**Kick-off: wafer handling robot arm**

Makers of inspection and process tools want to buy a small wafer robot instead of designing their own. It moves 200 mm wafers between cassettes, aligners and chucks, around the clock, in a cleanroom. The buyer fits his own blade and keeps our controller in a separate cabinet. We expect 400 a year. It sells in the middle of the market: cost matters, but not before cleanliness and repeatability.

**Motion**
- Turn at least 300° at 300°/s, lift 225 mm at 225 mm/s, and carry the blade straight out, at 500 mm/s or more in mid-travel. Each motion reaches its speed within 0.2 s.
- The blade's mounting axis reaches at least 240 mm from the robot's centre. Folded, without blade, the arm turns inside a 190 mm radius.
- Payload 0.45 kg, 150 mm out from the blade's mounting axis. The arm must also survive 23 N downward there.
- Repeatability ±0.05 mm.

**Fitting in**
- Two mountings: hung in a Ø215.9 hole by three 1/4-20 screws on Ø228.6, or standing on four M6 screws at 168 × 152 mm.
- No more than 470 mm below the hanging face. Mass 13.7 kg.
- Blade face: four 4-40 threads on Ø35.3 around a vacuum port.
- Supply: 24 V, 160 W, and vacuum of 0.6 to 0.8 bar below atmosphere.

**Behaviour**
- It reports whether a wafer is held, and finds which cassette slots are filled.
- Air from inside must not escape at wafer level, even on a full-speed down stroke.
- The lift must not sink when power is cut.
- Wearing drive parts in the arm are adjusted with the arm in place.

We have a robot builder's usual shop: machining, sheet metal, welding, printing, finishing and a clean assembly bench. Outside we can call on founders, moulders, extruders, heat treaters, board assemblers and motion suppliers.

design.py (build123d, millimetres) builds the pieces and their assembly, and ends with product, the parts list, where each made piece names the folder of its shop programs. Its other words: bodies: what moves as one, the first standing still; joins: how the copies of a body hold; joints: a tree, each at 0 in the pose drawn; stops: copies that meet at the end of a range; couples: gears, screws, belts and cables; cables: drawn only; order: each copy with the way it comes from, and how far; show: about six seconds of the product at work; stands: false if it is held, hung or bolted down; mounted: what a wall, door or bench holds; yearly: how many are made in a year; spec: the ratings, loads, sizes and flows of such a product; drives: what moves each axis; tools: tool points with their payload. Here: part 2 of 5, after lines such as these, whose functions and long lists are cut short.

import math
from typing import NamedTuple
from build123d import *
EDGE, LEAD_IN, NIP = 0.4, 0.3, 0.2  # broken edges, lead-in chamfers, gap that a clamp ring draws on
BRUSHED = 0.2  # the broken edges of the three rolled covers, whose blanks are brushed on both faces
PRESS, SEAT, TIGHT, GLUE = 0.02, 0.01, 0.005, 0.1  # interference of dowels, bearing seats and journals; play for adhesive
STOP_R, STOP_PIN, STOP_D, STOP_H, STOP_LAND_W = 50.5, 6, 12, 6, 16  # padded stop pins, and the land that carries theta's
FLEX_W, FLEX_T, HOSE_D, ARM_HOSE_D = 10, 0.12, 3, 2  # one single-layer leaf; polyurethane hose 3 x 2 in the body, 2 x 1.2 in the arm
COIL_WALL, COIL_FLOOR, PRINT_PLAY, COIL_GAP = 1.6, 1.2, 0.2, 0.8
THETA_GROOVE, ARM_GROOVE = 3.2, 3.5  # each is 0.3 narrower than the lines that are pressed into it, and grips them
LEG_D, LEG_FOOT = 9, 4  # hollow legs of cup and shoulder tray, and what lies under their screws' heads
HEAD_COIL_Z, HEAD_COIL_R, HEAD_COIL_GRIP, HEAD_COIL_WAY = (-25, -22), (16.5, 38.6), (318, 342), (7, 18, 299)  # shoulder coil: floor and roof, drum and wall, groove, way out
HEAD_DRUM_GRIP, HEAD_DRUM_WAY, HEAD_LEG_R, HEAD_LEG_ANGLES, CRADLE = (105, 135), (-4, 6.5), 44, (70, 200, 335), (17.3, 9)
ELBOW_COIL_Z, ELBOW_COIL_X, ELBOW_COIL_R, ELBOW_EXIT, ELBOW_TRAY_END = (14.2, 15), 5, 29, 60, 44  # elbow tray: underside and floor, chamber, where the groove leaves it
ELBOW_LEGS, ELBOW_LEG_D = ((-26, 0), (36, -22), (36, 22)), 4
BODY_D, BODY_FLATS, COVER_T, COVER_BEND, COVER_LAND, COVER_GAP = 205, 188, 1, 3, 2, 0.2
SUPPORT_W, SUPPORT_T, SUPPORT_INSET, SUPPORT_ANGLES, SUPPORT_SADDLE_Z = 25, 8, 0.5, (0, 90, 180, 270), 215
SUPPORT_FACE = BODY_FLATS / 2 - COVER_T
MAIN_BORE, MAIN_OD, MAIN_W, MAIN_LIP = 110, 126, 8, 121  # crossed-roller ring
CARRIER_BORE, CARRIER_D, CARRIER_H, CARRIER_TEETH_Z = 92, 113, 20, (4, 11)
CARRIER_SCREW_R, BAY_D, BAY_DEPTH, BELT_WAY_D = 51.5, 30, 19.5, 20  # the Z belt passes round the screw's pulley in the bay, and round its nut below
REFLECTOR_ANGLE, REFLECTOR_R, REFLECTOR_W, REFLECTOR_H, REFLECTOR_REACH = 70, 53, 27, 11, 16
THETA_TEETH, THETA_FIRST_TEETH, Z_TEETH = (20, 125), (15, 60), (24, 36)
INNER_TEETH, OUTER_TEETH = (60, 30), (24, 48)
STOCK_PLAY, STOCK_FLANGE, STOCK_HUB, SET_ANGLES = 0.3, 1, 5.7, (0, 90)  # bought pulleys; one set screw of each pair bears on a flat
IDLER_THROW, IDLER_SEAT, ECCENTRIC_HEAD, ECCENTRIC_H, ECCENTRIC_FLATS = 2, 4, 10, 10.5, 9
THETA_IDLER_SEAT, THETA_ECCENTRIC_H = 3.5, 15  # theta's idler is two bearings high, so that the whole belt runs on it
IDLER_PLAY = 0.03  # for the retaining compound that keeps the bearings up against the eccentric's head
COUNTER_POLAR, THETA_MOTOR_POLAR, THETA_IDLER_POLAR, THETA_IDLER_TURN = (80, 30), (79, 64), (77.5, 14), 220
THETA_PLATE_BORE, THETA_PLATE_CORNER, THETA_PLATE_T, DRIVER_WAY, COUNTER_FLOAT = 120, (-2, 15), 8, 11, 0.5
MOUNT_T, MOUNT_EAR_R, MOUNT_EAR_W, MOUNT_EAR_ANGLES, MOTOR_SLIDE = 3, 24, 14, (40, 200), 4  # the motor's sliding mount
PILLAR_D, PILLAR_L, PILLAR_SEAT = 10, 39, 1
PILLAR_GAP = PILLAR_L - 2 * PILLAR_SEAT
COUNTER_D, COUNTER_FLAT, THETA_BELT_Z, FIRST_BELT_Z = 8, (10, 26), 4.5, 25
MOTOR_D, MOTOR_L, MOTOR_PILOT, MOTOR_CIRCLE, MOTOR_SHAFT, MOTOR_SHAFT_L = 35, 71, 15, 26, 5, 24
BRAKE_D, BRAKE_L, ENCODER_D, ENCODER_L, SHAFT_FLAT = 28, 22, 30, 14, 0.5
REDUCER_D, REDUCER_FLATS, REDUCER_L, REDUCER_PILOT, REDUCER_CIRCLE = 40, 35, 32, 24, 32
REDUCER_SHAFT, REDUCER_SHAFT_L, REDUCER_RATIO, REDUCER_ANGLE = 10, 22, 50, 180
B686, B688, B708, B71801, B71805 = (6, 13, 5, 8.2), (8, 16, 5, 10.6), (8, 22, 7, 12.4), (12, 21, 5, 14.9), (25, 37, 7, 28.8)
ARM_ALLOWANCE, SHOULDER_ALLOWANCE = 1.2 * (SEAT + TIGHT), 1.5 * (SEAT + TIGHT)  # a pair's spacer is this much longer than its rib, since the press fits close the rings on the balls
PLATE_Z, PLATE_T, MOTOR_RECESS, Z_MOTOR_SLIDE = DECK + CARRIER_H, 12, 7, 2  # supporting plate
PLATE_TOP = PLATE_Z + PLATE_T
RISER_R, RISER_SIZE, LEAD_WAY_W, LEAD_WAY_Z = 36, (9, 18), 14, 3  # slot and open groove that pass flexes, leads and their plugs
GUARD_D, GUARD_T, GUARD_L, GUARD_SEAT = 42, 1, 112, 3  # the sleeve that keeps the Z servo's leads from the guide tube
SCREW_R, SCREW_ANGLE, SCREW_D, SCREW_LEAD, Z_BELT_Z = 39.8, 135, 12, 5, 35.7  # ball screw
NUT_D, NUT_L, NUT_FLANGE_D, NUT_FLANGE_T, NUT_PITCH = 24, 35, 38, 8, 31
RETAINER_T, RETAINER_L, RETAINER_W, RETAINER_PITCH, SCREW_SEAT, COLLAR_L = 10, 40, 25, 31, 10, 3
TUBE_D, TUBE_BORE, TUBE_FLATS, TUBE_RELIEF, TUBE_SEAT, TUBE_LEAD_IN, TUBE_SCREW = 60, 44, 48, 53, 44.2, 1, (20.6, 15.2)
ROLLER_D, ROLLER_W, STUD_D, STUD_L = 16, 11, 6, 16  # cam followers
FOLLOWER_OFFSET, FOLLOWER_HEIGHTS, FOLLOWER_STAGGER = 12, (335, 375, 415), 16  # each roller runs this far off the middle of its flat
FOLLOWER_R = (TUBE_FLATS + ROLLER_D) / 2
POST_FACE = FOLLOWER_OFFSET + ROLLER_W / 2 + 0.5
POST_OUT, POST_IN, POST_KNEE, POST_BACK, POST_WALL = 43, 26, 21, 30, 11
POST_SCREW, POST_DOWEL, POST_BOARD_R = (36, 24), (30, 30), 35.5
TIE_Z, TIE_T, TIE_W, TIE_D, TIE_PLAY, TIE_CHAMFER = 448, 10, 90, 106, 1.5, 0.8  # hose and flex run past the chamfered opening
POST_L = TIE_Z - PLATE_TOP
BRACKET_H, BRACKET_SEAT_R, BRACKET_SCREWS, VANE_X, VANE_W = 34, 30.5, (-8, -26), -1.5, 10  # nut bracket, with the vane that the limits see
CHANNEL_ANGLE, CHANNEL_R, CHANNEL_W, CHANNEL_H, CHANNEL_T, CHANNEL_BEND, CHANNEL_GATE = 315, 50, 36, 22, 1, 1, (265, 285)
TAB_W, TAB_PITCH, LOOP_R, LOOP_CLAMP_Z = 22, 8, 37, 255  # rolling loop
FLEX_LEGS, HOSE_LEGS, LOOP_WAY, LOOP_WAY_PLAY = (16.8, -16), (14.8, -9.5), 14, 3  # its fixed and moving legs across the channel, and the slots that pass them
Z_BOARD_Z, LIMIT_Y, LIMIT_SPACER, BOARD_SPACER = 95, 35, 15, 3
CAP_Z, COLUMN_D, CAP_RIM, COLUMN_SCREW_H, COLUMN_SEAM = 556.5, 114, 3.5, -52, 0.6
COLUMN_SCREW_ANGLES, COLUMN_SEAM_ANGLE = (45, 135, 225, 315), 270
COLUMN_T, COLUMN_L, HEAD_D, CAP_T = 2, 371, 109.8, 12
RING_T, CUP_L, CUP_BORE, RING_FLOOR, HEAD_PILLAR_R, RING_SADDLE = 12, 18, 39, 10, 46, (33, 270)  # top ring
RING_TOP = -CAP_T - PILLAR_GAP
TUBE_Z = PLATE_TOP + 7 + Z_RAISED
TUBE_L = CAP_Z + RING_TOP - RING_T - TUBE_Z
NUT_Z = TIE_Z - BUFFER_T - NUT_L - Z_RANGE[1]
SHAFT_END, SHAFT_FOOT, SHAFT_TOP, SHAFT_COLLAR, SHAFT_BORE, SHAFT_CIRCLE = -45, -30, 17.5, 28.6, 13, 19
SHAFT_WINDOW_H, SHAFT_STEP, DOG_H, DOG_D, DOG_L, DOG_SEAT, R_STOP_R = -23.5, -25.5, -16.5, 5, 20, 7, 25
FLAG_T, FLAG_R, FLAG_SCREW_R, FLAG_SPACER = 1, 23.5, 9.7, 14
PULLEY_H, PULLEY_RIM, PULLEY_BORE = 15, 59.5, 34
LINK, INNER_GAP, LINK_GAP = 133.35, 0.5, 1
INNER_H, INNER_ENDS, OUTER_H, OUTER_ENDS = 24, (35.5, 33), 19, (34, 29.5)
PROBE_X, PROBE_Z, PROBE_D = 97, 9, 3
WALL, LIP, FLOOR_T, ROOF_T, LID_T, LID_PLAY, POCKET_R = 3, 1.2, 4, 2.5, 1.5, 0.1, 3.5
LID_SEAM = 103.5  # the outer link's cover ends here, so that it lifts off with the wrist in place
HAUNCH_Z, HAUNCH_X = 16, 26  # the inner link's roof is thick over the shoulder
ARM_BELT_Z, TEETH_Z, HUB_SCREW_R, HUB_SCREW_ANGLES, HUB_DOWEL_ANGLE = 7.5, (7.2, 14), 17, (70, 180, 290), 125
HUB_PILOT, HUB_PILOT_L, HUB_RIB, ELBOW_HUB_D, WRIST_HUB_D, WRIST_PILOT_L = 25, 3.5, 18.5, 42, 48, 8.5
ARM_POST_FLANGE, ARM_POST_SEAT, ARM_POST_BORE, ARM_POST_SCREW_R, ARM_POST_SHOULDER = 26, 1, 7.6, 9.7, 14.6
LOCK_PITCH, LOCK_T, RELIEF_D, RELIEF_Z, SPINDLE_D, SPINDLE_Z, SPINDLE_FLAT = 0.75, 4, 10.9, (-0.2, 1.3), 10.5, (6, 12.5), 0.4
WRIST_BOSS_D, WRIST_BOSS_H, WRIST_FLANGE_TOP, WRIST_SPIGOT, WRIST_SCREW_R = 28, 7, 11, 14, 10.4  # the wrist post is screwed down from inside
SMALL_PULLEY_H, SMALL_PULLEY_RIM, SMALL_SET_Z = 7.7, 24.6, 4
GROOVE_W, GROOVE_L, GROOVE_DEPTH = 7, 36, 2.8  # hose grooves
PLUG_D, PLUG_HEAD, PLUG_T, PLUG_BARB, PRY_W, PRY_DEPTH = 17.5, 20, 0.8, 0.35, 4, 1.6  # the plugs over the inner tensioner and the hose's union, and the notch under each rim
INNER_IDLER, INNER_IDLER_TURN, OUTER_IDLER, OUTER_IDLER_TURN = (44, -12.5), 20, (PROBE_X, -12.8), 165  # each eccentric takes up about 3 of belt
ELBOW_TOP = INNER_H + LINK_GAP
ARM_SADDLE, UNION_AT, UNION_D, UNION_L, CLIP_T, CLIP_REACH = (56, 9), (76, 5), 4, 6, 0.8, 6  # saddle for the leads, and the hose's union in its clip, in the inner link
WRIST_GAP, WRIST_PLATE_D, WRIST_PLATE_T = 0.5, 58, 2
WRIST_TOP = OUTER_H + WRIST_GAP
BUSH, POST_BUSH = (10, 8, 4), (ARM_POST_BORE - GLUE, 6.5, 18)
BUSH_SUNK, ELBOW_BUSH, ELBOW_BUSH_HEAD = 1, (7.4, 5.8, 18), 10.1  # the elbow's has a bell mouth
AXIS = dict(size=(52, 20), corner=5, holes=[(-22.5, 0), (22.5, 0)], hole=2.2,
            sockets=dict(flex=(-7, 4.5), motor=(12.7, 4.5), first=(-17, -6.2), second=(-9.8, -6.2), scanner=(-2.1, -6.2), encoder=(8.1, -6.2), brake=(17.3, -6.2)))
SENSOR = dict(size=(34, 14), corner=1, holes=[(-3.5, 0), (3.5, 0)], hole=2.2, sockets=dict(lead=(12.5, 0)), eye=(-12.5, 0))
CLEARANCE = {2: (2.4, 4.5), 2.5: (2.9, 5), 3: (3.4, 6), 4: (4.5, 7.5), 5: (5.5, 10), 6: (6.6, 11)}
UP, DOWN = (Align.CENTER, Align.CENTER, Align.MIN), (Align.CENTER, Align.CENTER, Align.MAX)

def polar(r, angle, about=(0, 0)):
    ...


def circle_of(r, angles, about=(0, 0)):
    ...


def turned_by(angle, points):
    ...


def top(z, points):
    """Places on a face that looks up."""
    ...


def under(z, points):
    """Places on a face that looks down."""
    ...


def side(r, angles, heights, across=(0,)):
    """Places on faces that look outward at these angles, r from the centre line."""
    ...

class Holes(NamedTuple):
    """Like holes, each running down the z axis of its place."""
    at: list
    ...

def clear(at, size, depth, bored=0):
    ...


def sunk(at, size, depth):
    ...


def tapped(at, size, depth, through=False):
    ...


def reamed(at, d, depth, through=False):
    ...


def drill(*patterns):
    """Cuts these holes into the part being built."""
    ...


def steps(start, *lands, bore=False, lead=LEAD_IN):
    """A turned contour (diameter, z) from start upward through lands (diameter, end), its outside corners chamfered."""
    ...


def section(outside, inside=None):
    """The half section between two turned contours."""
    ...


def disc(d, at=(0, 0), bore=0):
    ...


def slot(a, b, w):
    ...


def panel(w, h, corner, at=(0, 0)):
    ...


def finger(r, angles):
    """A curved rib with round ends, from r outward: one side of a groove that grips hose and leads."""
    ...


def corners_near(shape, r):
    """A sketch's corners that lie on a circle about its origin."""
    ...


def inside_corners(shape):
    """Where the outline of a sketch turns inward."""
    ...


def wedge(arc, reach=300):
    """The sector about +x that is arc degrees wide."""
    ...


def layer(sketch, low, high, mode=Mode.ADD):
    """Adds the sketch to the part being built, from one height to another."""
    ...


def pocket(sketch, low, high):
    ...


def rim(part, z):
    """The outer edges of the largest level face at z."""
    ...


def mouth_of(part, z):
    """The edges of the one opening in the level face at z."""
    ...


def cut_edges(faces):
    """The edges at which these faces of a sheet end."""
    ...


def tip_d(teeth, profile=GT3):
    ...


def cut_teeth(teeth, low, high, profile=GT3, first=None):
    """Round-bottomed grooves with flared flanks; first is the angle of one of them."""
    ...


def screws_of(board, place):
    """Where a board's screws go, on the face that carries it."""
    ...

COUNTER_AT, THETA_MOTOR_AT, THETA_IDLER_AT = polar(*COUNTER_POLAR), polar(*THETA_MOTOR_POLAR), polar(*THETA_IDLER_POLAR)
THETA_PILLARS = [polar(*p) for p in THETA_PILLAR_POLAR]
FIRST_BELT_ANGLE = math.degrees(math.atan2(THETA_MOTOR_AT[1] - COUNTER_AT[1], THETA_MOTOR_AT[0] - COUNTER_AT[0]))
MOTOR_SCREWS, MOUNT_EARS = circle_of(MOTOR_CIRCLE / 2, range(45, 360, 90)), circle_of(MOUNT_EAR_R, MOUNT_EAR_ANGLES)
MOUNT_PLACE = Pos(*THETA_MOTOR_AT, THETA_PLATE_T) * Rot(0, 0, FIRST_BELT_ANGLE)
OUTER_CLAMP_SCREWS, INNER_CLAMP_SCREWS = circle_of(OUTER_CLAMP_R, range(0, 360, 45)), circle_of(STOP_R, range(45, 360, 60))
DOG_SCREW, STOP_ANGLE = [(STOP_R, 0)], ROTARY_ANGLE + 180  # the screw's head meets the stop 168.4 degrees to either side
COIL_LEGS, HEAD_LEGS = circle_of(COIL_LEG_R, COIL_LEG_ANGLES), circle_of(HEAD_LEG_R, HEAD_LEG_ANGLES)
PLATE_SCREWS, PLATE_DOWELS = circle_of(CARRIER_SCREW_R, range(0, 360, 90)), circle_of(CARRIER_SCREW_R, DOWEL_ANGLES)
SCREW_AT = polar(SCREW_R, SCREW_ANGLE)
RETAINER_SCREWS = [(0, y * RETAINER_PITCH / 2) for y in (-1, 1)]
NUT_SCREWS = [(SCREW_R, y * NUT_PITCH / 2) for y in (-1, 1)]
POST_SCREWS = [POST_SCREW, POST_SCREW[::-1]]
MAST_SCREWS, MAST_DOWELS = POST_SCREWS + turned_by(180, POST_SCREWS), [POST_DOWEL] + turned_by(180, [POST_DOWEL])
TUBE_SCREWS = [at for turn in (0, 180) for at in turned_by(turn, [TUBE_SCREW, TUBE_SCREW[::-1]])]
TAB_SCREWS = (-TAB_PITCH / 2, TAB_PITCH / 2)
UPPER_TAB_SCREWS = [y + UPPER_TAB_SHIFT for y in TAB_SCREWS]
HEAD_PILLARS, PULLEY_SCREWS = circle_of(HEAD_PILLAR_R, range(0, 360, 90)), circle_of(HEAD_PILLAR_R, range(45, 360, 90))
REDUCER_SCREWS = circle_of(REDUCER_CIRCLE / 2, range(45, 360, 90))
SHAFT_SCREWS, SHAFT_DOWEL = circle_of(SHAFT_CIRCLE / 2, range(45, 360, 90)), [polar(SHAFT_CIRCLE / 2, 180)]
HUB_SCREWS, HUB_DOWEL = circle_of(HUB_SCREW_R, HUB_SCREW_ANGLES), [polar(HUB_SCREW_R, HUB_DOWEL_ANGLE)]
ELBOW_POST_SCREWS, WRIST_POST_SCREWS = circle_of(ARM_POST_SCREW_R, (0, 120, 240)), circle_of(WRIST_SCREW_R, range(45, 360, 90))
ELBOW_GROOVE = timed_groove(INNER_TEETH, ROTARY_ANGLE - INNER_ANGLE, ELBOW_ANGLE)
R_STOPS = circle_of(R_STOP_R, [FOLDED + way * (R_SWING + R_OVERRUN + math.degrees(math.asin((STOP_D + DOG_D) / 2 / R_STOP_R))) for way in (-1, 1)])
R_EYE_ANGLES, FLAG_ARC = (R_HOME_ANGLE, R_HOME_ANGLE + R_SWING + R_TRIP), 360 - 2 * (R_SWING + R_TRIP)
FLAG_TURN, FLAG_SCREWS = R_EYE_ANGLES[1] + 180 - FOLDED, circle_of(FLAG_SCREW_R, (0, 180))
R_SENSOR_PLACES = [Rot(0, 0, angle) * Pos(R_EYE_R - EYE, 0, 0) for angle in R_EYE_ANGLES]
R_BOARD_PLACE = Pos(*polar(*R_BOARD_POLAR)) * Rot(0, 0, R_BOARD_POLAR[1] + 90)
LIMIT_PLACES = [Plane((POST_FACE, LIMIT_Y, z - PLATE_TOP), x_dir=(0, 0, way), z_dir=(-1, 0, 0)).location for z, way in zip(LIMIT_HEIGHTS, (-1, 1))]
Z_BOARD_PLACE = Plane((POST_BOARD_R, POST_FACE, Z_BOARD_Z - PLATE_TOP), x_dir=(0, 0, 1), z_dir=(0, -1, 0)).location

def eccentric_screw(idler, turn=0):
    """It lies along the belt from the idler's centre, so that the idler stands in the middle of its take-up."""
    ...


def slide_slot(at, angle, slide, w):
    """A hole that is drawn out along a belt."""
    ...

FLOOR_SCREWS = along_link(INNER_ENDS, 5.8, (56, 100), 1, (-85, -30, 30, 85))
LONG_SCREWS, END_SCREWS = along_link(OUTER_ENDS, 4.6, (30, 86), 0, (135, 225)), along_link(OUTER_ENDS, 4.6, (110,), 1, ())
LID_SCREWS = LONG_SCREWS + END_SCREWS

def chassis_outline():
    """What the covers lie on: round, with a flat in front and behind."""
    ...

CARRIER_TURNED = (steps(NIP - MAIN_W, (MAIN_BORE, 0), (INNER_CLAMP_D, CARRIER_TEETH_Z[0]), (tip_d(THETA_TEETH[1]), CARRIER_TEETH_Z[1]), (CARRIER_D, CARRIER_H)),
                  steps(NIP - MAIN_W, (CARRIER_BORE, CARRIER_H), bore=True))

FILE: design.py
CARRIER = dict(
    clamp=tapped(under(NIP - MAIN_W, INNER_CLAMP_SCREWS), 3, 7.5),
    dog=tapped(under(NIP - MAIN_W, DOG_SCREW), 5, 10.5),
    plate=tapped(top(CARRIER_H, PLATE_SCREWS), 4, 9),
    dowels=reamed(top(CARRIER_H, PLATE_DOWELS), 4 - PRESS, 6))


def make_rotary_carrier():
    with BuildPart() as carrier:
        revolve(section(*CARRIER_TURNED), Axis.Z)
        cut_teeth(THETA_TEETH[1], *CARRIER_TEETH_Z)
        pocket(disc(BAY_D, SCREW_AT), CARRIER_H - BAY_DEPTH, CARRIER_H)
        pocket(disc(BELT_WAY_D, SCREW_AT), NIP - MAIN_W, CARRIER_H - BAY_DEPTH)
        drill(*CARRIER.values())
    return carrier.part


def theta_plate_outline():
    with BuildSketch() as shape:
        add(chassis_outline() - disc(THETA_PLATE_BORE))
        with Locations(THETA_PLATE_CORNER):
            Rectangle(BODY_D, BODY_D, align=Align.MIN, mode=Mode.INTERSECT)
        add(panel(SUPPORT_W + 9, 40, 5.5, (0, SUPPORT_FACE - SUPPORT_T + 19.5)), mode=Mode.SUBTRACT)
        (x, y), = eccentric_screw(THETA_IDLER_AT, THETA_IDLER_TURN)
        add(slot((x, y), (x, 0), DRIVER_WAY), mode=Mode.SUBTRACT)
    return shape.sketch


def pinion_way():
    return slide_slot(THETA_MOTOR_AT, FIRST_BELT_ANGLE, MOTOR_SLIDE, MOTOR_PILOT + 1)


# The lower bearing locates the countershaft; the upper one slides in its seat.
THETA_PLATE = dict(
    pillars=clear(top(THETA_PLATE_T, THETA_PILLARS), 4, THETA_PLATE_T, bored=4.2),
    seats=Holes(under(0, THETA_PILLARS), PILLAR_D, PILLAR_SEAT, through=False),
    mount=tapped([MOUNT_PLACE * at for at in top(0, MOUNT_EARS)], 4, THETA_PLATE_T, True),
    bearing=Holes(under(0, [COUNTER_AT]), 10, THETA_PLATE_T, head_d=B686[1] + 2 * SEAT, head_depth=B686[2] + COUNTER_FLOAT))


def make_theta_motor_plate():
    with BuildPart() as plate:
        layer(theta_plate_outline(), 0, THETA_PLATE_T)
        pocket(pinion_way(), 0, THETA_PLATE_T)
        drill(*THETA_PLATE.values())
    return plate.part


def mount_outline():
    """Two ears, slotted along the belt; their screws are driven from above."""
    with BuildSketch() as shape:
        add(disc(MOTOR_D, bore=MOTOR_PILOT + 0.2))
        for ear in MOUNT_EARS:
            add(slot(polar(-MOUNT_EAR_R / 3, math.degrees(math.atan2(*ear[::-1])), ear), ear, MOUNT_EAR_W))
            add(slide_slot(ear, 0, MOTOR_SLIDE, CLEARANCE[4][0]), mode=Mode.SUBTRACT)
    return shape.sketch


MOUNT = dict(motor=sunk(under(0, MOTOR_SCREWS), 3, MOUNT_T))


def make_theta_motor_mount():
    with BuildPart() as mount:
        layer(mount_outline(), 0, MOUNT_T)
        drill(*MOUNT.values())
    return mount.part


PILLAR_TURNED = (steps(0, (PILLAR_D - 0.05, PILLAR_L)), steps(0, (CLEARANCE[4][0], PILLAR_L), bore=True, lead=0))


def make_pillar():
    with BuildPart() as pillar:
        revolve(section(*PILLAR_TURNED), Axis.Z)
    return pillar.part


COUNTER_SEAT = COUNTER_D - 0.02
COUNTER_TURNED = (steps(-B686[2], (B686[0] + TIGHT, 0), (COUNTER_SEAT, PILLAR_GAP), (B686[0] + TIGHT, PILLAR_GAP + B686[2])),)


def flat(r, low, high):
    """Cuts a flat that looks along +x, r from the axis."""
    with Locations((r, 0, low)):
        Box(10, 30, high - low, align=(Align.MIN, Align.CENTER, Align.MIN), mode=Mode.SUBTRACT)


def make_countershaft():
    with BuildPart() as shaft:
        revolve(section(*COUNTER_TURNED), Axis.Z)
        flat(COUNTER_D / 2 - SHAFT_FLAT, *COUNTER_FLAT)
    return shaft.part


def eccentric_sizes(shoulder, height):
    """Its turned contour, the level of the shoulder over its bearings, and its screw's hole."""
    return steps(0, (B688[0] - IDLER_PLAY, shoulder), (ECCENTRIC_HEAD, height)), shoulder, dict(screw=Holes(top(height, eccentric_screw((0, 0))), 2.6, height))


ARM_ECCENTRIC, THETA_ECCENTRIC = eccentric_sizes(IDLER_SEAT + B688[2], ECCENTRIC_H), eccentric_sizes(THETA_IDLER_SEAT + 2 * B688[2], THETA_ECCENTRIC_H)


def eccentric_hexagon():
    with BuildSketch() as shape:
        RegularPolygon(ECCENTRIC_FLATS / 2, 6, major_radius=False)
    return shape.sketch


def eccentric(contour, shoulder, holes):
    with BuildPart() as stud:
        revolve(section(contour), Axis.Z)
        pocket(disc(2 * ECCENTRIC_HEAD) - eccentric_hexagon(), shoulder, contour[-1][1])
        drill(*holes.values())
    return stud.part


def make_eccentric():
    return eccentric(*ARM_ECCENTRIC)


def make_theta_eccentric():
    return eccentric(*THETA_ECCENTRIC)


# ---------------------------------------------------------------- lift

def with_flat(sketch, angle=CHANNEL_ANGLE, r=CHANNEL_R):
    with BuildSketch() as shape:
        add(sketch)
        with Locations(Rot(0, 0, angle) * Pos(r, 0)):
            Rectangle(20, 100, align=(Align.MIN, Align.CENTER), mode=Mode.SUBTRACT)
    return shape.sketch


def supporting_outline():
    return with_flat(with_flat(disc(CARRIER_D)), REFLECTOR_ANGLE, REFLECTOR_R)


def z_motor_slots():
    """For the motor's pilot and its four screws, which stand clear of the belt's two spans."""
    screws = circle_of(MOTOR_CIRCLE / 2, range(SCREW_ANGLE, SCREW_ANGLE + 360, 90))
    return [slide_slot(at, SCREW_ANGLE, Z_MOTOR_SLIDE, w) for at, w in [((0, 0), MOTOR_PILOT + 0.4)] + [(screw, CLEARANCE[3][0]) for screw in screws]]


def z_motor_recess():
    return slide_slot((0, 0), SCREW_ANGLE, Z_MOTOR_SLIDE, MOTOR_D + 0.5)


def lead_groove():
    """From the motor, under the guard, to the riser."""
    start = MOTOR_D / 2 - 2
    return panel(RISER_R - start, LEAD_WAY_W, 3.5, ((RISER_R + start) / 2, 0))


def riser():
    return panel(*RISER_SIZE, 3.5, (RISER_R, 0))


SUPPORTING = dict(
    carrier=clear(top(PLATE_T, PLATE_SCREWS), 4, PLATE_T),
    dowels=reamed(top(PLATE_T, PLATE_DOWELS), 4, PLATE_T, True),
    post_dowels=reamed(top(PLATE_T, MAST_DOWELS), 4 - PRESS, PLATE_T, True),
    posts=clear(under(0, MAST_SCREWS), 4, PLATE_T, bored=4.5),
    cup=tapped(under(0, COIL_LEGS), 3, 7),
    guard=Holes(top(PLATE_T, [(0, 0)]), GUARD_D + GLUE, GUARD_SEAT, through=False),
    bearings=Holes(top(PLATE_T, [SCREW_AT]), SCREW_D + 2, PLATE_T, head_d=B708[1] - SEAT, head_depth=SCREW_SEAT),
    retainer=tapped(top(PLATE_T, turned_by(SCREW_ANGLE, [(SCREW_R, y) for _, y in RETAINER_SCREWS])), 4, PLATE_T, True),
    channel=tapped(side(CHANNEL_R, [CHANNEL_ANGLE], [PLATE_T / 2], TAB_SCREWS), 3, 6),
    reflector=tapped(side(REFLECTOR_R, [REFLECTOR_ANGLE], [PLATE_T / 2], TAB_SCREWS), 3, 6))


def make_supporting_plate():
    with BuildPart() as plate:
        layer(supporting_outline(), 0, PLATE_T)
        pocket(z_motor_recess(), PLATE_T - MOTOR_RECESS, PLATE_T)
        pocket(lead_groove(), LEAD_WAY_Z, PLATE_T)
        for opening in (*z_motor_slots(), riser()):
            pocket(opening, 0, PLATE_T)
        drill(*SUPPORTING.values())
    return plate.part


GUARD_TURNED = (steps(0, (GUARD_D, GUARD_L), lead=0.5), steps(0, (GUARD_D - 2 * GUARD_T, GUARD_L), bore=True, lead=0))


def make_motor_guard():
    with BuildPart() as guard:
        revolve(section(*GUARD_TURNED), Axis.Z)
    return guard.part


def retainer_outline():
    return panel(RETAINER_W, RETAINER_L, 8)


SCREW_SHOULDER = PLATE_TOP - SCREW_SEAT + 2 * B708[2]
RETAINER = dict(
    screws=clear(top(RETAINER_T, RETAINER_SCREWS), 4, RETAINER_T - NIP, bored=4.5),
    bearing=Holes(under(NIP, [(0, 0)]), SCREW_D + 2, RETAINER_T - NIP, head_d=B708[1] + 0.05, head_depth=SCREW_SHOULDER - PLATE_TOP - NIP))


def make_bearing_retainer():
    """A cap that clamps the outer rings of the ball screw's pair, and carries the lower buffer."""
    with BuildPart() as cap:
        layer(retainer_outline(), NIP, RETAINER_T)
        drill(*RETAINER.values())
    return cap.part


POST_HALF = [(POST_IN, POST_KNEE), (POST_IN, POST_FACE), (POST_OUT, POST_FACE), (POST_OUT, POST_BACK)]
POST_SECTION = POST_HALF + [p[::-1] for p in POST_HALF[::-1]]
POST_LEVELS = [z - PLATE_TOP for z in FOLLOWER_HEIGHTS]
POST = dict(
    followers=reamed(side(POST_OUT, [0], POST_LEVELS, [FOLLOWER_R]) + side(POST_OUT, [90], [z + FOLLOWER_STAGGER for z in POST_LEVELS], [-FOLLOWER_R]), STUD_D, POST_OUT - POST_FACE, True)
    ._replace(head_d=15, head_depth=POST_OUT - POST_FACE - POST_WALL),
    foot=tapped(under(0, POST_SCREWS), 4, 10),
    dowel=reamed(under(0, [POST_DOWEL]), 4, 6),
    head=tapped(top(POST_L, POST_SCREWS), 4, 7.5),
    limits=tapped([at for place in LIMIT_PLACES for at in screws_of(SENSOR, place)], 2, 4.2),
    board=tapped(screws_of(AXIS, Z_BOARD_PLACE), 2, 5.5))


def make_follower_post():
    with BuildPart() as post:
        with BuildSketch():
            Polygon(*POST_SECTION, align=None)
        extrude(amount=POST_L, dir=(0, 0, 1))
        drill(*POST.values())
    return post.part


def tube_outline(play=0):
    """Four flats for the followers, and two corners taken off for ball nut and rolling loop."""
    with BuildSketch() as shape:
        Circle(TUBE_D / 2 + play)
        Rectangle(TUBE_FLATS + 2 * play, TUBE_FLATS + 2 * play, mode=Mode.INTERSECT)
        Rectangle(TUBE_RELIEF + 2 * play, 2 * TUBE_D, rotation=SCREW_ANGLE, mode=Mode.INTERSECT)
    return shape.sketch


def loop_way(last=FLEX_LEGS[1], inward=0):
    """Where the rolling loop's moving legs rise, from the flex to the last of them."""
    w = last - FLEX_LEGS[1] + 2 * LOOP_WAY_PLAY
    return Rot(0, 0, CHANNEL_ANGLE) * panel(LOOP_WAY + inward, w, min(3.5, w / 2 - 0.5), (LOOP_R - inward / 2, (FLEX_LEGS[1] + last) / 2))


def tie_outline():
    return with_flat(panel(TIE_W, TIE_W, 5) & disc(TIE_D))


def tie_opening():
    with BuildSketch() as shape:
        add(tube_outline(TIE_PLAY))
        fillet(shape.vertices(), 3.5)
        add(loop_way(HOSE_LEGS[1] + HOSE_D, LOOP_WAY))
    return shape.sketch


TIE = dict(
    posts=sunk(top(TIE_T, MAST_SCREWS), 4, TIE_T),
    bearing=Holes(under(0, [SCREW_AT]), 10, TIE_T, head_d=B686[1] - SEAT, head_depth=B686[2]),
    channel=tapped(side(CHANNEL_R, [CHANNEL_ANGLE], [TIE_T / 2], UPPER_TAB_SCREWS), 3, 6))


def make_tie_plate():
    with BuildPart() as plate:
        layer(tie_outline(), 0, TIE_T)
        pocket(tie_opening(), 0, TIE_T)
        chamfer([edge for face in plate.faces().filter_by(Plane.XY) for edge in face.inner_wires()[0].edges()], TIE_CHAMFER)
        drill(*TIE.values())
    return plate.part


CHANNEL_L = TIE_Z + TIE_T - PLATE_Z
CHANNEL_SPAN = (PLATE_T + 2, CHANNEL_L - TIE_T - 2)
CHANNEL_GAP = [z - PLATE_Z for z in CHANNEL_GATE]
CHANNEL_WEB = CHANNEL_W / 2 - CHANNEL_T - CHANNEL_BEND
CHANNEL = dict(
    ends=clear(side(CHANNEL_T, [0], [PLATE_T / 2], TAB_SCREWS) + side(CHANNEL_T, [0], [CHANNEL_L - TIE_T / 2], UPPER_TAB_SCREWS), 3, CHANNEL_T),
    tie=Holes(side(CHANNEL_T, [0], (LOOP_CLAMP_Z - PLATE_Z - 5, LOOP_CLAMP_Z - PLATE_Z + 5), [TAB_W / 2 - 1]), 3.4, CHANNEL_T))


def make_cable_channel():
    """Flex and hose rise outside one wall, are tied to it, and turn in through its gate."""
    with BuildPart() as channel:
        with BuildSketch(Plane.XY.offset(CHANNEL_SPAN[0])):
            with BuildLine():
                half = CHANNEL_W / 2 - CHANNEL_T
                FilletPolyline((CHANNEL_T - CHANNEL_H, -half), (0, -half), (0, half), (CHANNEL_T - CHANNEL_H, half), radius=CHANNEL_BEND)
                offset(amount=CHANNEL_T, side=Side.RIGHT)
            make_face()
        extrude(amount=CHANNEL_SPAN[1] - CHANNEL_SPAN[0], dir=(0, 0, 1))
        with Locations((CHANNEL_T, CHANNEL_WEB - CHANNEL_T, CHANNEL_GAP[0])):
            Box(CHANNEL_H, CHANNEL_W, CHANNEL_GAP[1] - CHANNEL_GAP[0], align=(Align.MAX, Align.MIN, Align.MIN), mode=Mode.SUBTRACT)
        Box(CHANNEL_T, TAB_W, CHANNEL_L, align=(Align.MIN, Align.CENTER, Align.MIN))
        drill(*CHANNEL.values())
    return channel.part


TUBE_INSIDE = (steps(0, (TUBE_BORE, TUBE_L - CUP_L - 1), bore=True, lead=TUBE_LEAD_IN)[:2] + [(TUBE_BORE, TUBE_L - CUP_L - 1)]
               + steps(TUBE_L - CUP_L - 1, (TUBE_SEAT, TUBE_L), bore=True, lead=0)[:1] + [(TUBE_SEAT, TUBE_L - 0.5), (TUBE_SEAT + 1, TUBE_L)])
TUBE = dict(
    ring=tapped(top(TUBE_L, TUBE_SCREWS), 3, 9),
    bracket=tapped(side(TUBE_RELIEF / 2, [SCREW_ANGLE], [NUT_Z - TUBE_Z + z for z in BRACKET_SCREWS]), 4, (TUBE_RELIEF - TUBE_BORE) / 2 + 0.5, True))


def make_guide_tube():
    with BuildPart() as tube:
        layer(tube_outline(), 0, TUBE_L)
        revolve(section(TUBE_INSIDE), Axis.Z, mode=Mode.SUBTRACT)
        drill(*TUBE.values())
    return tube.part


def nut_flange_outline():
    with BuildSketch() as shape, Locations((SCREW_R, 0)):
        Circle(NUT_FLANGE_D / 2)
        Rectangle(NUT_D, NUT_FLANGE_D, mode=Mode.INTERSECT)
    return shape.sketch


def bracket_outline():
    """The nut's flange, squared out to bear on the tube, and the vane."""
    with BuildSketch() as shape:
        add(nut_flange_outline())
        with Locations((TUBE_RELIEF / 2, 0)):
            Rectangle(SCREW_R - TUBE_RELIEF / 2, NUT_FLANGE_D, align=(Align.MIN, Align.CENTER))
        with Locations(Rot(0, 0, -SCREW_ANGLE) * Pos(VANE_X, LIMIT_Y)):
            Rectangle(NUT_D, VANE_W, align=(Align.MAX, Align.CENTER))
        fillet(inside_corners(shape), 4.2)
    return shape.sketch


BRACKET_BACK = SCREW_R + NUT_D / 2
BRACKET = dict(
    screw=Holes(top(0, [(SCREW_R, 0)]), SCREW_D + 2, BRACKET_H),
    nut=tapped(top(0, NUT_SCREWS), 3, 9),
    tube=clear(side(BRACKET_BACK, [0], BRACKET_SCREWS), 4, BRACKET_BACK - TUBE_RELIEF / 2)._replace(head_d=8, head_depth=BRACKET_BACK - BRACKET_SEAT_R))


def make_nut_bracket():
    with BuildPart() as bracket:
        layer(bracket_outline(), -BRACKET_H, 0)
        drill(*BRACKET.values())
    return bracket.part


# ---------------------------------------------------------------- column

CUP_FOOT = -RING_T - CUP_L
RING_TURNED = (steps(CUP_FOOT, (TUBE_SEAT - 0.15, -RING_T), (HEAD_D, 0)), steps(CUP_FOOT, (REDUCER_PILOT, CUP_FOOT + RING_FLOOR), (CUP_BORE, 0), bore=True))

RING = dict(
    reducer=clear(top(CUP_FOOT + RING_FLOOR, turned_by(REDUCER_ANGLE, REDUCER_SCREWS)), 3, RING_FLOOR, bored=3.5),
    pillars=tapped(top(0, HEAD_PILLARS), 4, RING_T, True)._replace(head_d=PILLAR_D, head_depth=PILLAR_SEAT),
    eyes=tapped([at for place in R_SENSOR_PLACES for at in screws_of(SENSOR, place)], 2, 5.5),
    board=tapped(screws_of(AXIS, R_BOARD_PLACE), 2, 5.5),
    clamp=tapped(top(0, [polar(*RING_SADDLE)]), 3, 6),
    union=tapped(top(0, turned_by(CHANNEL_ANGLE, [(LOOP_R, HOSE_LEGS[1])])), 5, RING_T, True),
    tube=clear(top(0, TUBE_SCREWS), 3, RING_T, bored=3.5),
    cover=tapped(side(HEAD_D / 2, COLUMN_SCREW_ANGLES, [COLUMN_SCREW_H - RING_TOP]), 2.5, 7))


def cup_slot():
    """Open to the side: the R servo's leads are laid into it, and the key reaches the coupling's lower screw through it."""
    return Rot(0, 0, REDUCER_ANGLE) * panel(RISER_SIZE[0], LEAD_WAY_W, 4.2, ((REDUCER_FLATS + RISER_SIZE[0]) / 2 - 0.5, 0))


def make_top_ring():
    """Its cup centres it in the guide tube and carries the reducer."""
    with BuildPart() as ring:
        revolve(section(*RING_TURNED), Axis.Z)
        pocket(cup_slot(), CUP_FOOT, 0)
        pocket(loop_way(), -RING_T, 0)
        drill(*RING.values())
    return ring.part


CAP_BORE = PULLEY_RIM + 0.2
CAP = dict(pulley=sunk(top(0, PULLEY_SCREWS), 3, CAP_RIM))


def make_column_cap():
    with BuildPart() as cap:
        layer(disc(COLUMN_D, bore=CAP_BORE), -CAP_RIM, 0)
        chamfer(rim(cap, 0), EDGE)
        drill(*CAP.values())
    return cap.part


COLUMN_TOP = -CAP_RIM - COVER_GAP
COLUMN_SEAM_ARC = math.degrees(COLUMN_SEAM / (COLUMN_D / 2))
COLUMN = dict(screws=sunk(side(COLUMN_D / 2, COLUMN_SCREW_ANGLES, [COLUMN_SCREW_H - COLUMN_TOP]), 2.5, COLUMN_T + 0.1))


def make_column_cover():
    with BuildPart() as cover:
        layer(disc(COLUMN_D, bore=COLUMN_D - 2 * COLUMN_T), -COLUMN_L, 0)
        pocket(Rot(0, 0, COLUMN_SEAM_ANGLE) * wedge(COLUMN_SEAM_ARC), -COLUMN_L, 0)
        chamfer(cut_edges(cover.faces().filter_by(GeomType.CYLINDER)), BRUSHED)
        drill(*COLUMN.values())
    return cover.part


SHAFT_TURNED = (steps(SHAFT_END, (REDUCER_SHAFT, SHAFT_FOOT), (SHAFT_COLLAR, -CAP_T), (B71805[0] + TIGHT, SHAFT_TOP)),
                [(0, SHAFT_END), (0, SHAFT_STEP - SHAFT_BORE / 2 * math.tan(math.radians(20))), (SHAFT_BORE, SHAFT_STEP),
                 (SHAFT_BORE, SHAFT_TOP - LEAD_IN), (SHAFT_BORE + 2 * LEAD_IN, SHAFT_TOP)])
SHAFT = dict(
    link=tapped(top(SHAFT_TOP, SHAFT_SCREWS), 3, 6),
    dowel=reamed(top(SHAFT_TOP, SHAFT_DOWEL), 3 - PRESS, 5),
    flag=tapped(under(SHAFT_FOOT, turned_by(FLAG_TURN, FLAG_SCREWS)), 2.5, 6),
    window=Holes(side(SHAFT_COLLAR / 2, [180], [SHAFT_WINDOW_H]), BUSH[0] + GLUE, SHAFT_COLLAR / 2 - 3, through=False),
    dog=reamed(side(SHAFT_COLLAR / 2, [0], [DOG_H]), DOG_D - PRESS, (SHAFT_COLLAR - SHAFT_BORE) / 2 + 0.6, True))


def make_shoulder_shaft():
    with BuildPart() as shaft:
        revolve(section(*SHAFT_TURNED), Axis.Z)
        drill(*SHAFT.values())
    return shaft.part


def flag_outline():
    return disc(SHAFT_COLLAR) + (disc(2 * FLAG_R) & wedge(FLAG_ARC)) - disc(REDUCER_SHAFT + 0.2)


FLAG = dict(screws=clear(under(0, FLAG_SCREWS), 2.5, FLAG_T))


def make_home_flag():
    with BuildPart() as flag:
        layer(flag_outline(), 0, FLAG_T)
        drill(*FLAG.values())
    return flag.part


PULLEY_TEETH_Z = INNER_GAP + ARM_BELT_Z - 0.2
SHOULDER_SPAN = (-CAP_T, PULLEY_H)
PULLEY_TURNED = (steps(-CAP_T, (HEAD_D, -CAP_RIM), (PULLEY_RIM, PULLEY_TEETH_Z), (tip_d(INNER_TEETH[0]), PULLEY_H)),
                 steps(-CAP_T, (B71805[1] - SEAT, B71805[2] - CAP_T), (PULLEY_BORE, PULLEY_H - B71805[2]), (B71805[1] - SEAT, PULLEY_H), bore=True))
PULLEY = dict(
    pillars=clear(top(-CAP_RIM, HEAD_PILLARS), 4, CAP_T - CAP_RIM, bored=4.5),
    cap=tapped(top(-CAP_RIM, PULLEY_SCREWS), 3, CAP_T - CAP_RIM, True),
    seats=Holes(under(-CAP_T, HEAD_PILLARS), PILLAR_D, PILLAR_SEAT, through=False),
    tray=tapped(top(-CAP_RIM, HEAD_LEGS), 3, CAP_T - CAP_RIM, True),
    stops=reamed(under(-CAP_T, R_STOPS), STOP_PIN - PRESS, STOP_H))


def make_shoulder_pulley():
    """It holds both shoulder bearings, and stands on the four pillars."""
    with BuildPart() as pulley:
        revolve(section(*PULLEY_TURNED), Axis.Z)
        cut_teeth(INNER_TEETH[0], PULLEY_TEETH_Z, PULLEY_H)
        drill(*PULLEY.values())
    return pulley.part


# The shoulder coil's 1.9 free turns wind to 2.2 and open to 1.7 over R's swing; drum and wall would let them go to 2.3 and 1.6.
HEAD_TRAY_Z, HEAD_ROOF_TOP, HEAD_COIL_GAP = HEAD_COIL_Z[0] - COIL_FLOOR, HEAD_COIL_Z[1] + COIL_FLOOR, 0.5
HEAD_TRAY = dict(screws=clear(under(HEAD_TRAY_Z, HEAD_LEGS), 3, -CAP_T - HEAD_TRAY_Z, bored=-CAP_T - HEAD_TRAY_Z - LEG_FOOT))


def make_shoulder_tray():
    """It hangs under the shoulder pulley and carries the coil over the flag; its groove holds the coil's fixed end."""
    r, (w, length, angle) = HEAD_COIL_R[1], HEAD_COIL_WAY
    with BuildPart() as tray:
        layer(disc(2 * (r + COIL_WALL), bore=SHAFT_COLLAR + 2 * COIL_GAP), HEAD_TRAY_Z, HEAD_ROOF_TOP)
        with Locations(*top(HEAD_TRAY_Z, HEAD_LEGS)):
            Cylinder(LEG_D / 2, -CAP_T - HEAD_TRAY_Z, align=UP)
        pocket(disc(2 * r), HEAD_COIL_Z[0], HEAD_ROOF_TOP)
        layer(finger(r - ARM_GROOVE - COIL_WALL, HEAD_COIL_GRIP), HEAD_COIL_Z[0], HEAD_COIL_Z[1] - HEAD_COIL_GAP)
        pocket(disc(2 * r) & Rot(0, 0, angle) * panel(2 * w, length, 3, (r, 0)), HEAD_TRAY_Z, HEAD_COIL_Z[0])
        drill(*HEAD_TRAY.values())
    return tray.part


def make_shoulder_spool():
    """On the shaft's collar, clocked by the dog: its roof keeps the coil from dog and stops, and its groove holds the coil's turning end."""
    low, (near, far) = HEAD_COIL_Z[0] + HEAD_COIL_GAP, HEAD_DRUM_WAY
    with BuildPart() as spool:
        layer(disc(2 * HEAD_COIL_R[0]), low, HEAD_COIL_Z[1])
        pocket(panel(HEAD_COIL_R[0], far - near, 1, (-HEAD_COIL_R[0], (near + far) / 2)), low, HEAD_COIL_Z[1])
        layer(finger(HEAD_COIL_R[0] + ARM_GROOVE, HEAD_DRUM_GRIP), low, HEAD_COIL_Z[1])
        layer(disc(2 * (HEAD_COIL_R[1] - COIL_GAP)), HEAD_COIL_Z[1], HEAD_ROOF_TOP)
        layer(panel(*CRADLE, 1, (CRADLE[0] / 2, 0)), HEAD_ROOF_TOP, DOG_H)
        drill(Holes(top(DOG_H, [(0, 0)]), SHAFT_COLLAR + PRINT_PLAY, DOG_H - low), Holes(side(CRADLE[0], [0], [DOG_H]), DOG_D + GLUE, CRADLE[0] / 2))
    return spool.part


def spacer_turned(size, span, allowance):
    """Between the inner rings of a matched pair, mounted back to back. It is ground, within 0.002, to the measured rib between the outer rings
    plus the allowance for the measured interference of seats and journal, and stays with that hub.
    The preload is in the bearings: once pressed, their inner rings stand 0.004 back until nut or screws close them on the spacer. The three pairs let the wafer droop 0.06 under 0.45 kg, and 0.35 under 23 N."""
    length = span[1] - span[0] - 2 * size[2] + allowance
    return steps(0, (size[3] - 0.3, length), lead=0), steps(0, (size[0] + 0.05, length), bore=True, lead=0)


SHOULDER_SPACER_TURNED = spacer_turned(B71805, SHOULDER_SPAN, SHOULDER_ALLOWANCE)


def make_shoulder_spacer():
    with BuildPart() as spacer:
        revolve(section(*SHOULDER_SPACER_TURNED), Axis.Z)
    return spacer.part


# ---------------------------------------------------------------- arm

def link_outline(ends, inset=0):
    """Two round ends, a link's length apart, and their tangents."""
    r0, r1 = ends[0] - inset, ends[1] - inset
    lean = math.degrees(math.acos((r0 - r1) / LINK))
    with BuildSketch() as shape:
        with BuildLine():
            root = CenterArc((0, 0), r0, lean, 360 - 2 * lean)
            tip = CenterArc((LINK, 0), r1, -lean, 2 * lean)
            Line(root @ 1, tip @ 0)
            Line(tip @ 1, root @ 0)
        make_face()
    return shape.sketch


def link_room(ends, screws, boss_d, play=0):
    """The hollow of a link, with a boss in its wall for each cover screw."""
    with BuildSketch() as shape:
        add(link_outline(ends, WALL + play))
        with Locations(*screws):
            Circle(boss_d / 2 + play, mode=Mode.SUBTRACT)
        wall = link_outline(ends, WALL + play).wire()
        on_bosses = [v for v in shape.vertices() if any(math.dist((v.X, v.Y), at) < boss_d / 2 + play + 1e-3 for at in screws)]
        fillet([v for v in on_bosses if wall.distance_to(v) < 1e-3], POCKET_R - play)
    return shape.sketch


BOSS_Z = PULLEY_H - INNER_GAP
BOSS_SEAT, BOSS_SOCKET = SHAFT_TOP - INNER_GAP + NIP, B71805[0] + 0.04


def inner_room():
    return link_room(INNER_ENDS, FLOOR_SCREWS, 8)


def beyond_haunch():
    with BuildSketch() as shape:
        add(inner_room())
        with Locations((HAUNCH_X, 0)):
            Rectangle(2 * LINK, LINK, align=(Align.MIN, Align.CENTER), mode=Mode.INTERSECT)
        fillet(shape.vertices().group_by(Axis.X)[0], POCKET_R)
    return shape.sketch


def boss_slot():
    """Lets hose and scanner cable out of the shoulder shaft."""
    return slot((0, 0), (SHAFT_COLLAR, 0), GROOVE_W) + disc(SHAFT_BORE)


PLUGS = eccentric_screw(INNER_IDLER, INNER_IDLER_TURN) + [UNION_AT]


def pry_notches():
    return [slot((x + PLUG_D / 2 - 1, y), (x + PLUG_HEAD / 2 + PRY_W / 2, y), PRY_W) for x, y in PLUGS]


INNER = dict(
    floor=tapped(under(FLOOR_T, FLOOR_SCREWS), 3, 7),
    shaft=sunk(top(INNER_H, SHAFT_SCREWS), 3, INNER_H - BOSS_SEAT),
    dowel=reamed(top(INNER_H, SHAFT_DOWEL), 3, INNER_H - BOSS_SEAT, True),
    elbow=Holes(top(INNER_H, [(LINK, 0)]), ELBOW_HUB_D + 1, ROOF_T),
    plug=Holes(top(INNER_H, PLUGS), PLUG_D, ROOF_T, head_d=PLUG_HEAD + 0.2, head_depth=PLUG_T))


def make_inner_link():
    with BuildPart() as link:
        layer(link_outline(INNER_ENDS), 0, INNER_H)
        chamfer(rim(link, INNER_H) + rim(link, 0), EDGE)
        pocket(link_outline(INNER_ENDS, LIP), 0, FLOOR_T)
        pocket(inner_room(), FLOOR_T, HAUNCH_Z)
        pocket(beyond_haunch(), HAUNCH_Z, INNER_H - ROOF_T)
        layer(disc(SHAFT_COLLAR), BOSS_Z, HAUNCH_Z)
        pocket(disc(BOSS_SOCKET), BOSS_Z, BOSS_SEAT)
        pocket(boss_slot(), BOSS_Z, INNER_H - ROOF_T)
        for notch in pry_notches():
            pocket(notch, INNER_H - PRY_DEPTH, INNER_H)
        drill(*INNER.values())
    return link.part


def hose_groove():
    return slot((LINK - GROOVE_L, 0), (LINK, 0), GROOVE_W)


FLOOR = dict(
    seat=Holes(top(FLOOR_T, [(LINK, 0)]), ARM_POST_FLANGE + 0.04, ARM_POST_SEAT, through=False),
    post=sunk(under(0, [(LINK + x, y) for x, y in ELBOW_POST_SCREWS]), 3, FLOOR_T - ARM_POST_SEAT),
    idler=tapped(top(FLOOR_T, eccentric_screw(INNER_IDLER, INNER_IDLER_TURN)), 2.5, FLOOR_T, True),
    clamps=tapped(top(FLOOR_T, [ARM_SADDLE, (UNION_AT[0], UNION_AT[1] - CLIP_REACH)]), 3, FLOOR_T, True),
    screws=sunk(under(0, FLOOR_SCREWS), 3, FLOOR_T),
    pulley=Holes(top(FLOOR_T, [(0, 0)]), PULLEY_RIM + 1, FLOOR_T))


def make_inner_link_floor():
    with BuildPart() as floor:
        layer(link_outline(INNER_ENDS, LIP + LID_PLAY), 0, FLOOR_T)
        pocket(hose_groove(), FLOOR_T - GROOVE_DEPTH, FLOOR_T)
        drill(*FLOOR.values())
    return floor.part


def outer_room(play=0):
    return link_room(OUTER_ENDS, LID_SCREWS, 5.6, play)


def wrist_boss():
    return disc(WRIST_BOSS_D, (LINK, 0))


OUTER = dict(
    seat=Holes(top(WRIST_BOSS_H, [(LINK, 0)]), WRIST_SPIGOT, ARM_POST_SEAT + 0.2, through=False),
    post=tapped(top(WRIST_BOSS_H, [(LINK + x, y) for x, y in WRIST_POST_SCREWS]), 2.5, 4.7),
    idler=tapped(top(FLOOR_T, eccentric_screw(OUTER_IDLER, OUTER_IDLER_TURN)), 2.5, FLOOR_T, True),
    pilot=Holes(top(FLOOR_T, [(0, 0)]), HUB_PILOT + 0.04, FLOOR_T),
    hub=sunk(top(FLOOR_T, HUB_SCREWS), 3, FLOOR_T),
    dowel=reamed(top(FLOOR_T, HUB_DOWEL), 3, FLOOR_T, True),
    cover=tapped(top(OUTER_H - LID_T, LID_SCREWS), 2, 5.5),
    probe=Holes(side(OUTER_ENDS[0] + (OUTER_ENDS[1] - OUTER_ENDS[0]) * PROBE_X / LINK + 0.1, [270], [PROBE_Z], [PROBE_X]), PROBE_D, WALL + 0.5))


def make_outer_link():
    with BuildPart() as link:
        layer(link_outline(OUTER_ENDS), 0, OUTER_H)
        chamfer(rim(link, OUTER_H) + rim(link, 0), EDGE)
        pocket(link_outline(OUTER_ENDS, LIP), OUTER_H - LID_T, OUTER_H)
        chamfer(mouth_of(link, OUTER_H), LEAD_IN)
        pocket(outer_room(), FLOOR_T, OUTER_H)
        layer(wrist_boss(), FLOOR_T, WRIST_BOSS_H)
        pocket(hose_groove(), FLOOR_T - GROOVE_DEPTH, WRIST_BOSS_H)
        drill(*OUTER.values())
    return link.part


# The elbow coil's 2.1 turns wind to 2.6 and open to 1.6 over the elbow's 360 degrees, so that hose and leads bend and don't twist; the chamber would let them go to 2.8 and 1.5.
ELBOW_EXIT_PLACE, ELBOW_TRAY_TOP = Pos(ELBOW_COIL_X, 0) * Rot(0, 0, ELBOW_EXIT), OUTER_H - LID_T


def elbow_chamber():
    """Round, with the groove that grips the coil's outer end at a tangent."""
    middle = ELBOW_COIL_R - ARM_GROOVE / 2
    with BuildSketch() as shape:
        add(disc(2 * ELBOW_COIL_R))
        with Locations((middle, 0)):
            Rectangle(ARM_GROOVE, ELBOW_TRAY_END, align=(Align.CENTER, Align.MAX))
        fillet([v for v in corners_near(shape, ELBOW_COIL_R) if v.Y < -1], 1.5)
    return ELBOW_EXIT_PLACE * shape.sketch


def make_elbow_tray():
    """It stands over belt and pulley between the link's floor and cover, keyed by the cover's bosses, and lifts out."""
    with BuildPart() as tray:
        layer(outer_room(PRINT_PLAY) & panel(2 * ELBOW_TRAY_END, LINK, 1), ELBOW_COIL_Z[0], ELBOW_TRAY_TOP)
        pocket(elbow_chamber(), ELBOW_COIL_Z[1], ELBOW_TRAY_TOP)
        pocket(disc(ELBOW_BUSH_HEAD + 2 * COIL_GAP), *ELBOW_COIL_Z)
        with Locations(*top(FLOOR_T, ELBOW_LEGS)):
            Cylinder(ELBOW_LEG_D / 2, ELBOW_COIL_Z[0] - FLOOR_T, align=UP)
    return tray.part


def make_elbow_bush():
    """Its head stands on the post's end at z = 0; its bell mouth opens level with the tray's floor."""
    (d, bore, length), head_h = ELBOW_BUSH, ELBOW_COIL_Z[1] - SPINDLE_Z[1]
    with BuildPart() as bush:
        revolve(section(steps(-length, (d, 0), (ELBOW_BUSH_HEAD, head_h), lead=0), steps(-length, (bore, head_h), bore=True, lead=0)), Axis.Z)
        fillet(bush.edges().filter_by(GeomType.CIRCLE).group_by(Axis.Z)[-1].sort_by(SortBy.RADIUS)[0], (ELBOW_BUSH_HEAD - bore) / 2 - LEAD_IN)
    return bush.part


def outer_cover_outline(end):
    """The long cover (-1) or the end that stays under the wrist (1)."""
    with BuildSketch() as shape:
        add(link_outline(OUTER_ENDS, LIP + 2 * LID_PLAY) - disc(WRIST_HUB_D + 1, (LINK, 0)))
        with Locations((LID_SEAM + end * (LINK + LID_PLAY), 0)):
            Rectangle(2 * LINK, LINK, mode=Mode.INTERSECT)
    return shape.sketch


OUTER_COVER, END_COVER = [dict(screws=sunk(top(LID_T, screws), 2, LID_T)) for screws in (LONG_SCREWS, END_SCREWS)]


def make_outer_link_cover():
    with BuildPart() as cover:
        layer(outer_cover_outline(-1), 0, LID_T)
        drill(*OUTER_COVER.values())
    return cover.part


def make_wrist_end_cover():
    with BuildPart() as cover:
        layer(outer_cover_outline(1), 0, LID_T)
        drill(*END_COVER.values())
    return cover.part


POST_FOOT = FLOOR_T - ARM_POST_SEAT
POST_FLANGE_TOP, POST_SLOT_TOP = ARM_BELT_Z - 1, ARM_BELT_Z - 0.8
# From the underside of each joint's lower bearing to the top of its upper one
ELBOW_SPAN, WRIST_SPAN = (ARM_BELT_Z, ELBOW_TOP), (WRIST_FLANGE_TOP + 0.5, WRIST_TOP + WRIST_PILOT_L)
ELBOW_POST = dict(floor=tapped(under(POST_FOOT, ELBOW_POST_SCREWS), 3, POST_FLANGE_TOP - POST_FOOT, True))
WRIST_POST = dict(link=sunk(top(WRIST_FLANGE_TOP, WRIST_POST_SCREWS), 2.5, WRIST_FLANGE_TOP - WRIST_BOSS_H))


def arm_post_turned(foot, flange, span, *end, mouth=()):
    """The lands of its flange, then shoulder, bearing seat and thread relief, and the lands of its end; mouth is a bush's seat in its foot."""
    outside = steps(foot, *flange, (ARM_POST_SHOULDER, span[0]), (B71801[0] + TIGHT, span[1] + RELIEF_Z[0]), (RELIEF_D, span[1] + RELIEF_Z[1]), *end)
    return outside, steps(foot, *mouth, (ARM_POST_BORE, end[-1][1]), bore=True)


ELBOW_POST_TURNED = arm_post_turned(POST_FOOT, [(ARM_POST_FLANGE, POST_FLANGE_TOP)], ELBOW_SPAN, (B71801[0], ELBOW_TOP + SPINDLE_Z[0]), (SPINDLE_D, ELBOW_TOP + SPINDLE_Z[1]))
WRIST_POST_ENDS = (WRIST_BOSS_H - ARM_POST_SEAT, WRIST_SPAN[1] + LOCK_T)
WRIST_POST_TURNED = arm_post_turned(WRIST_POST_ENDS[0], [(WRIST_SPIGOT - 0.04, WRIST_BOSS_H), (WRIST_BOSS_D, WRIST_FLANGE_TOP)], WRIST_SPAN, (B71801[0], WRIST_POST_ENDS[1]),
                                    mouth=[(BUSH[0] + GLUE, WRIST_POST_ENDS[0] + BUSH[2])])


def post_slot():
    return slot((-ARM_POST_FLANGE, 0), (0, 0), GROOVE_W)


def make_elbow_post():
    with BuildPart() as post:
        revolve(section(*ELBOW_POST_TURNED), Axis.Z)
        pocket(post_slot(), POST_FOOT, POST_SLOT_TOP)
        flat(SPINDLE_D / 2 - SPINDLE_FLAT, ELBOW_TOP + SPINDLE_Z[0] + 1, ELBOW_TOP + SPINDLE_Z[1])
        drill(*ELBOW_POST.values())
    return post.part


def make_wrist_post():
    with BuildPart() as post:
        revolve(section(*WRIST_POST_TURNED), Axis.Z)
        drill(*WRIST_POST.values())
    return post.part


ELBOW_SPACER_TURNED, WRIST_SPACER_TURNED = spacer_turned(B71801, ELBOW_SPAN, ARM_ALLOWANCE), spacer_turned(B71801, WRIST_SPAN, ARM_ALLOWANCE)


def make_elbow_spacer():
    with BuildPart() as spacer:
        revolve(section(*ELBOW_SPACER_TURNED), Axis.Z)
    return spacer.part


def make_wrist_spacer():
    with BuildPart() as spacer:
        revolve(section(*WRIST_SPACER_TURNED), Axis.Z)
    return spacer.part


def hub_turned(teeth, d, height, pilot, span, *recess):
    """Toothed rim, flange and pilot outside; a bearing seat at each end inside."""
    return (steps(TEETH_Z[0], (tip_d(teeth), TEETH_Z[1]), (d, height), (HUB_PILOT, height + pilot)),
            steps(TEETH_Z[0], *recess, (B71801[1] - SEAT, span[0] + B71801[2]), (HUB_RIB, span[1] - B71801[2]), (B71801[1] - SEAT, height + pilot), bore=True))


ELBOW_HUB_TURNED = hub_turned(INNER_TEETH[1], ELBOW_HUB_D, ELBOW_TOP, HUB_PILOT_L, ELBOW_SPAN)
WRIST_HUB_TURNED = hub_turned(OUTER_TEETH[1], WRIST_HUB_D, WRIST_TOP, WRIST_PILOT_L, WRIST_SPAN, (WRIST_BOSS_D + 1, WRIST_SPAN[0]))
# The elbow hub's holes go right through, so that they are made in the same set-up as its teeth.
ELBOW_HUB = dict(screws=tapped(under(TEETH_Z[1], HUB_SCREWS), 3, ELBOW_TOP - TEETH_Z[1], True), dowel=reamed(under(TEETH_Z[1], HUB_DOWEL), 3 - PRESS, ELBOW_TOP - TEETH_Z[1], True))
WRIST_HUB = dict(screws=tapped(top(WRIST_TOP, HUB_SCREWS), 3, 7.5))


def make_elbow_hub():
    with BuildPart() as hub:
        revolve(section(*ELBOW_HUB_TURNED), Axis.Z)
        cut_teeth(INNER_TEETH[1], *TEETH_Z, first=ELBOW_GROOVE)
        drill(*ELBOW_HUB.values())
    return hub.part


def make_wrist_hub():
    with BuildPart() as hub:
        revolve(section(*WRIST_HUB_TURNED), Axis.Z)
        cut_teeth(OUTER_TEETH[1], *TEETH_Z)
        drill(*WRIST_HUB.values())
    return hub.part


SMALL_PULLEY_TURNED = (steps(0, (SMALL_PULLEY_RIM, 1), (tip_d(OUTER_TEETH[0]), SMALL_PULLEY_H)), steps(0, (SPINDLE_D + 0.02, SMALL_PULLEY_H), bore=True))
SMALL_PULLEY = dict(set_screws=tapped(side(tip_d(OUTER_TEETH[0]) / 2, SET_ANGLES, [SMALL_SET_Z]), 3, 6.5, True))


def make_elbow_pulley():
    with BuildPart() as pulley:
        revolve(section(*SMALL_PULLEY_TURNED), Axis.Z)
        cut_teeth(OUTER_TEETH[0], 1, SMALL_PULLEY_H)
        drill(*SMALL_PULLEY.values())
    return pulley.part


# ---------------------------------------------------------------- wrist

WRIST_PLATE = dict(screws=clear(top(WRIST_PLATE_T, HUB_SCREWS), 3, WRIST_PLATE_T))


def wrist_plate_outline():
    return disc(WRIST_PLATE_D, bore=HUB_PILOT + 0.3)


def make_wrist_plate():
    with BuildPart() as plate:
        layer(wrist_plate_outline(), 0, WRIST_PLATE_T)
        drill(*WRIST_PLATE.values())
    return plate.part
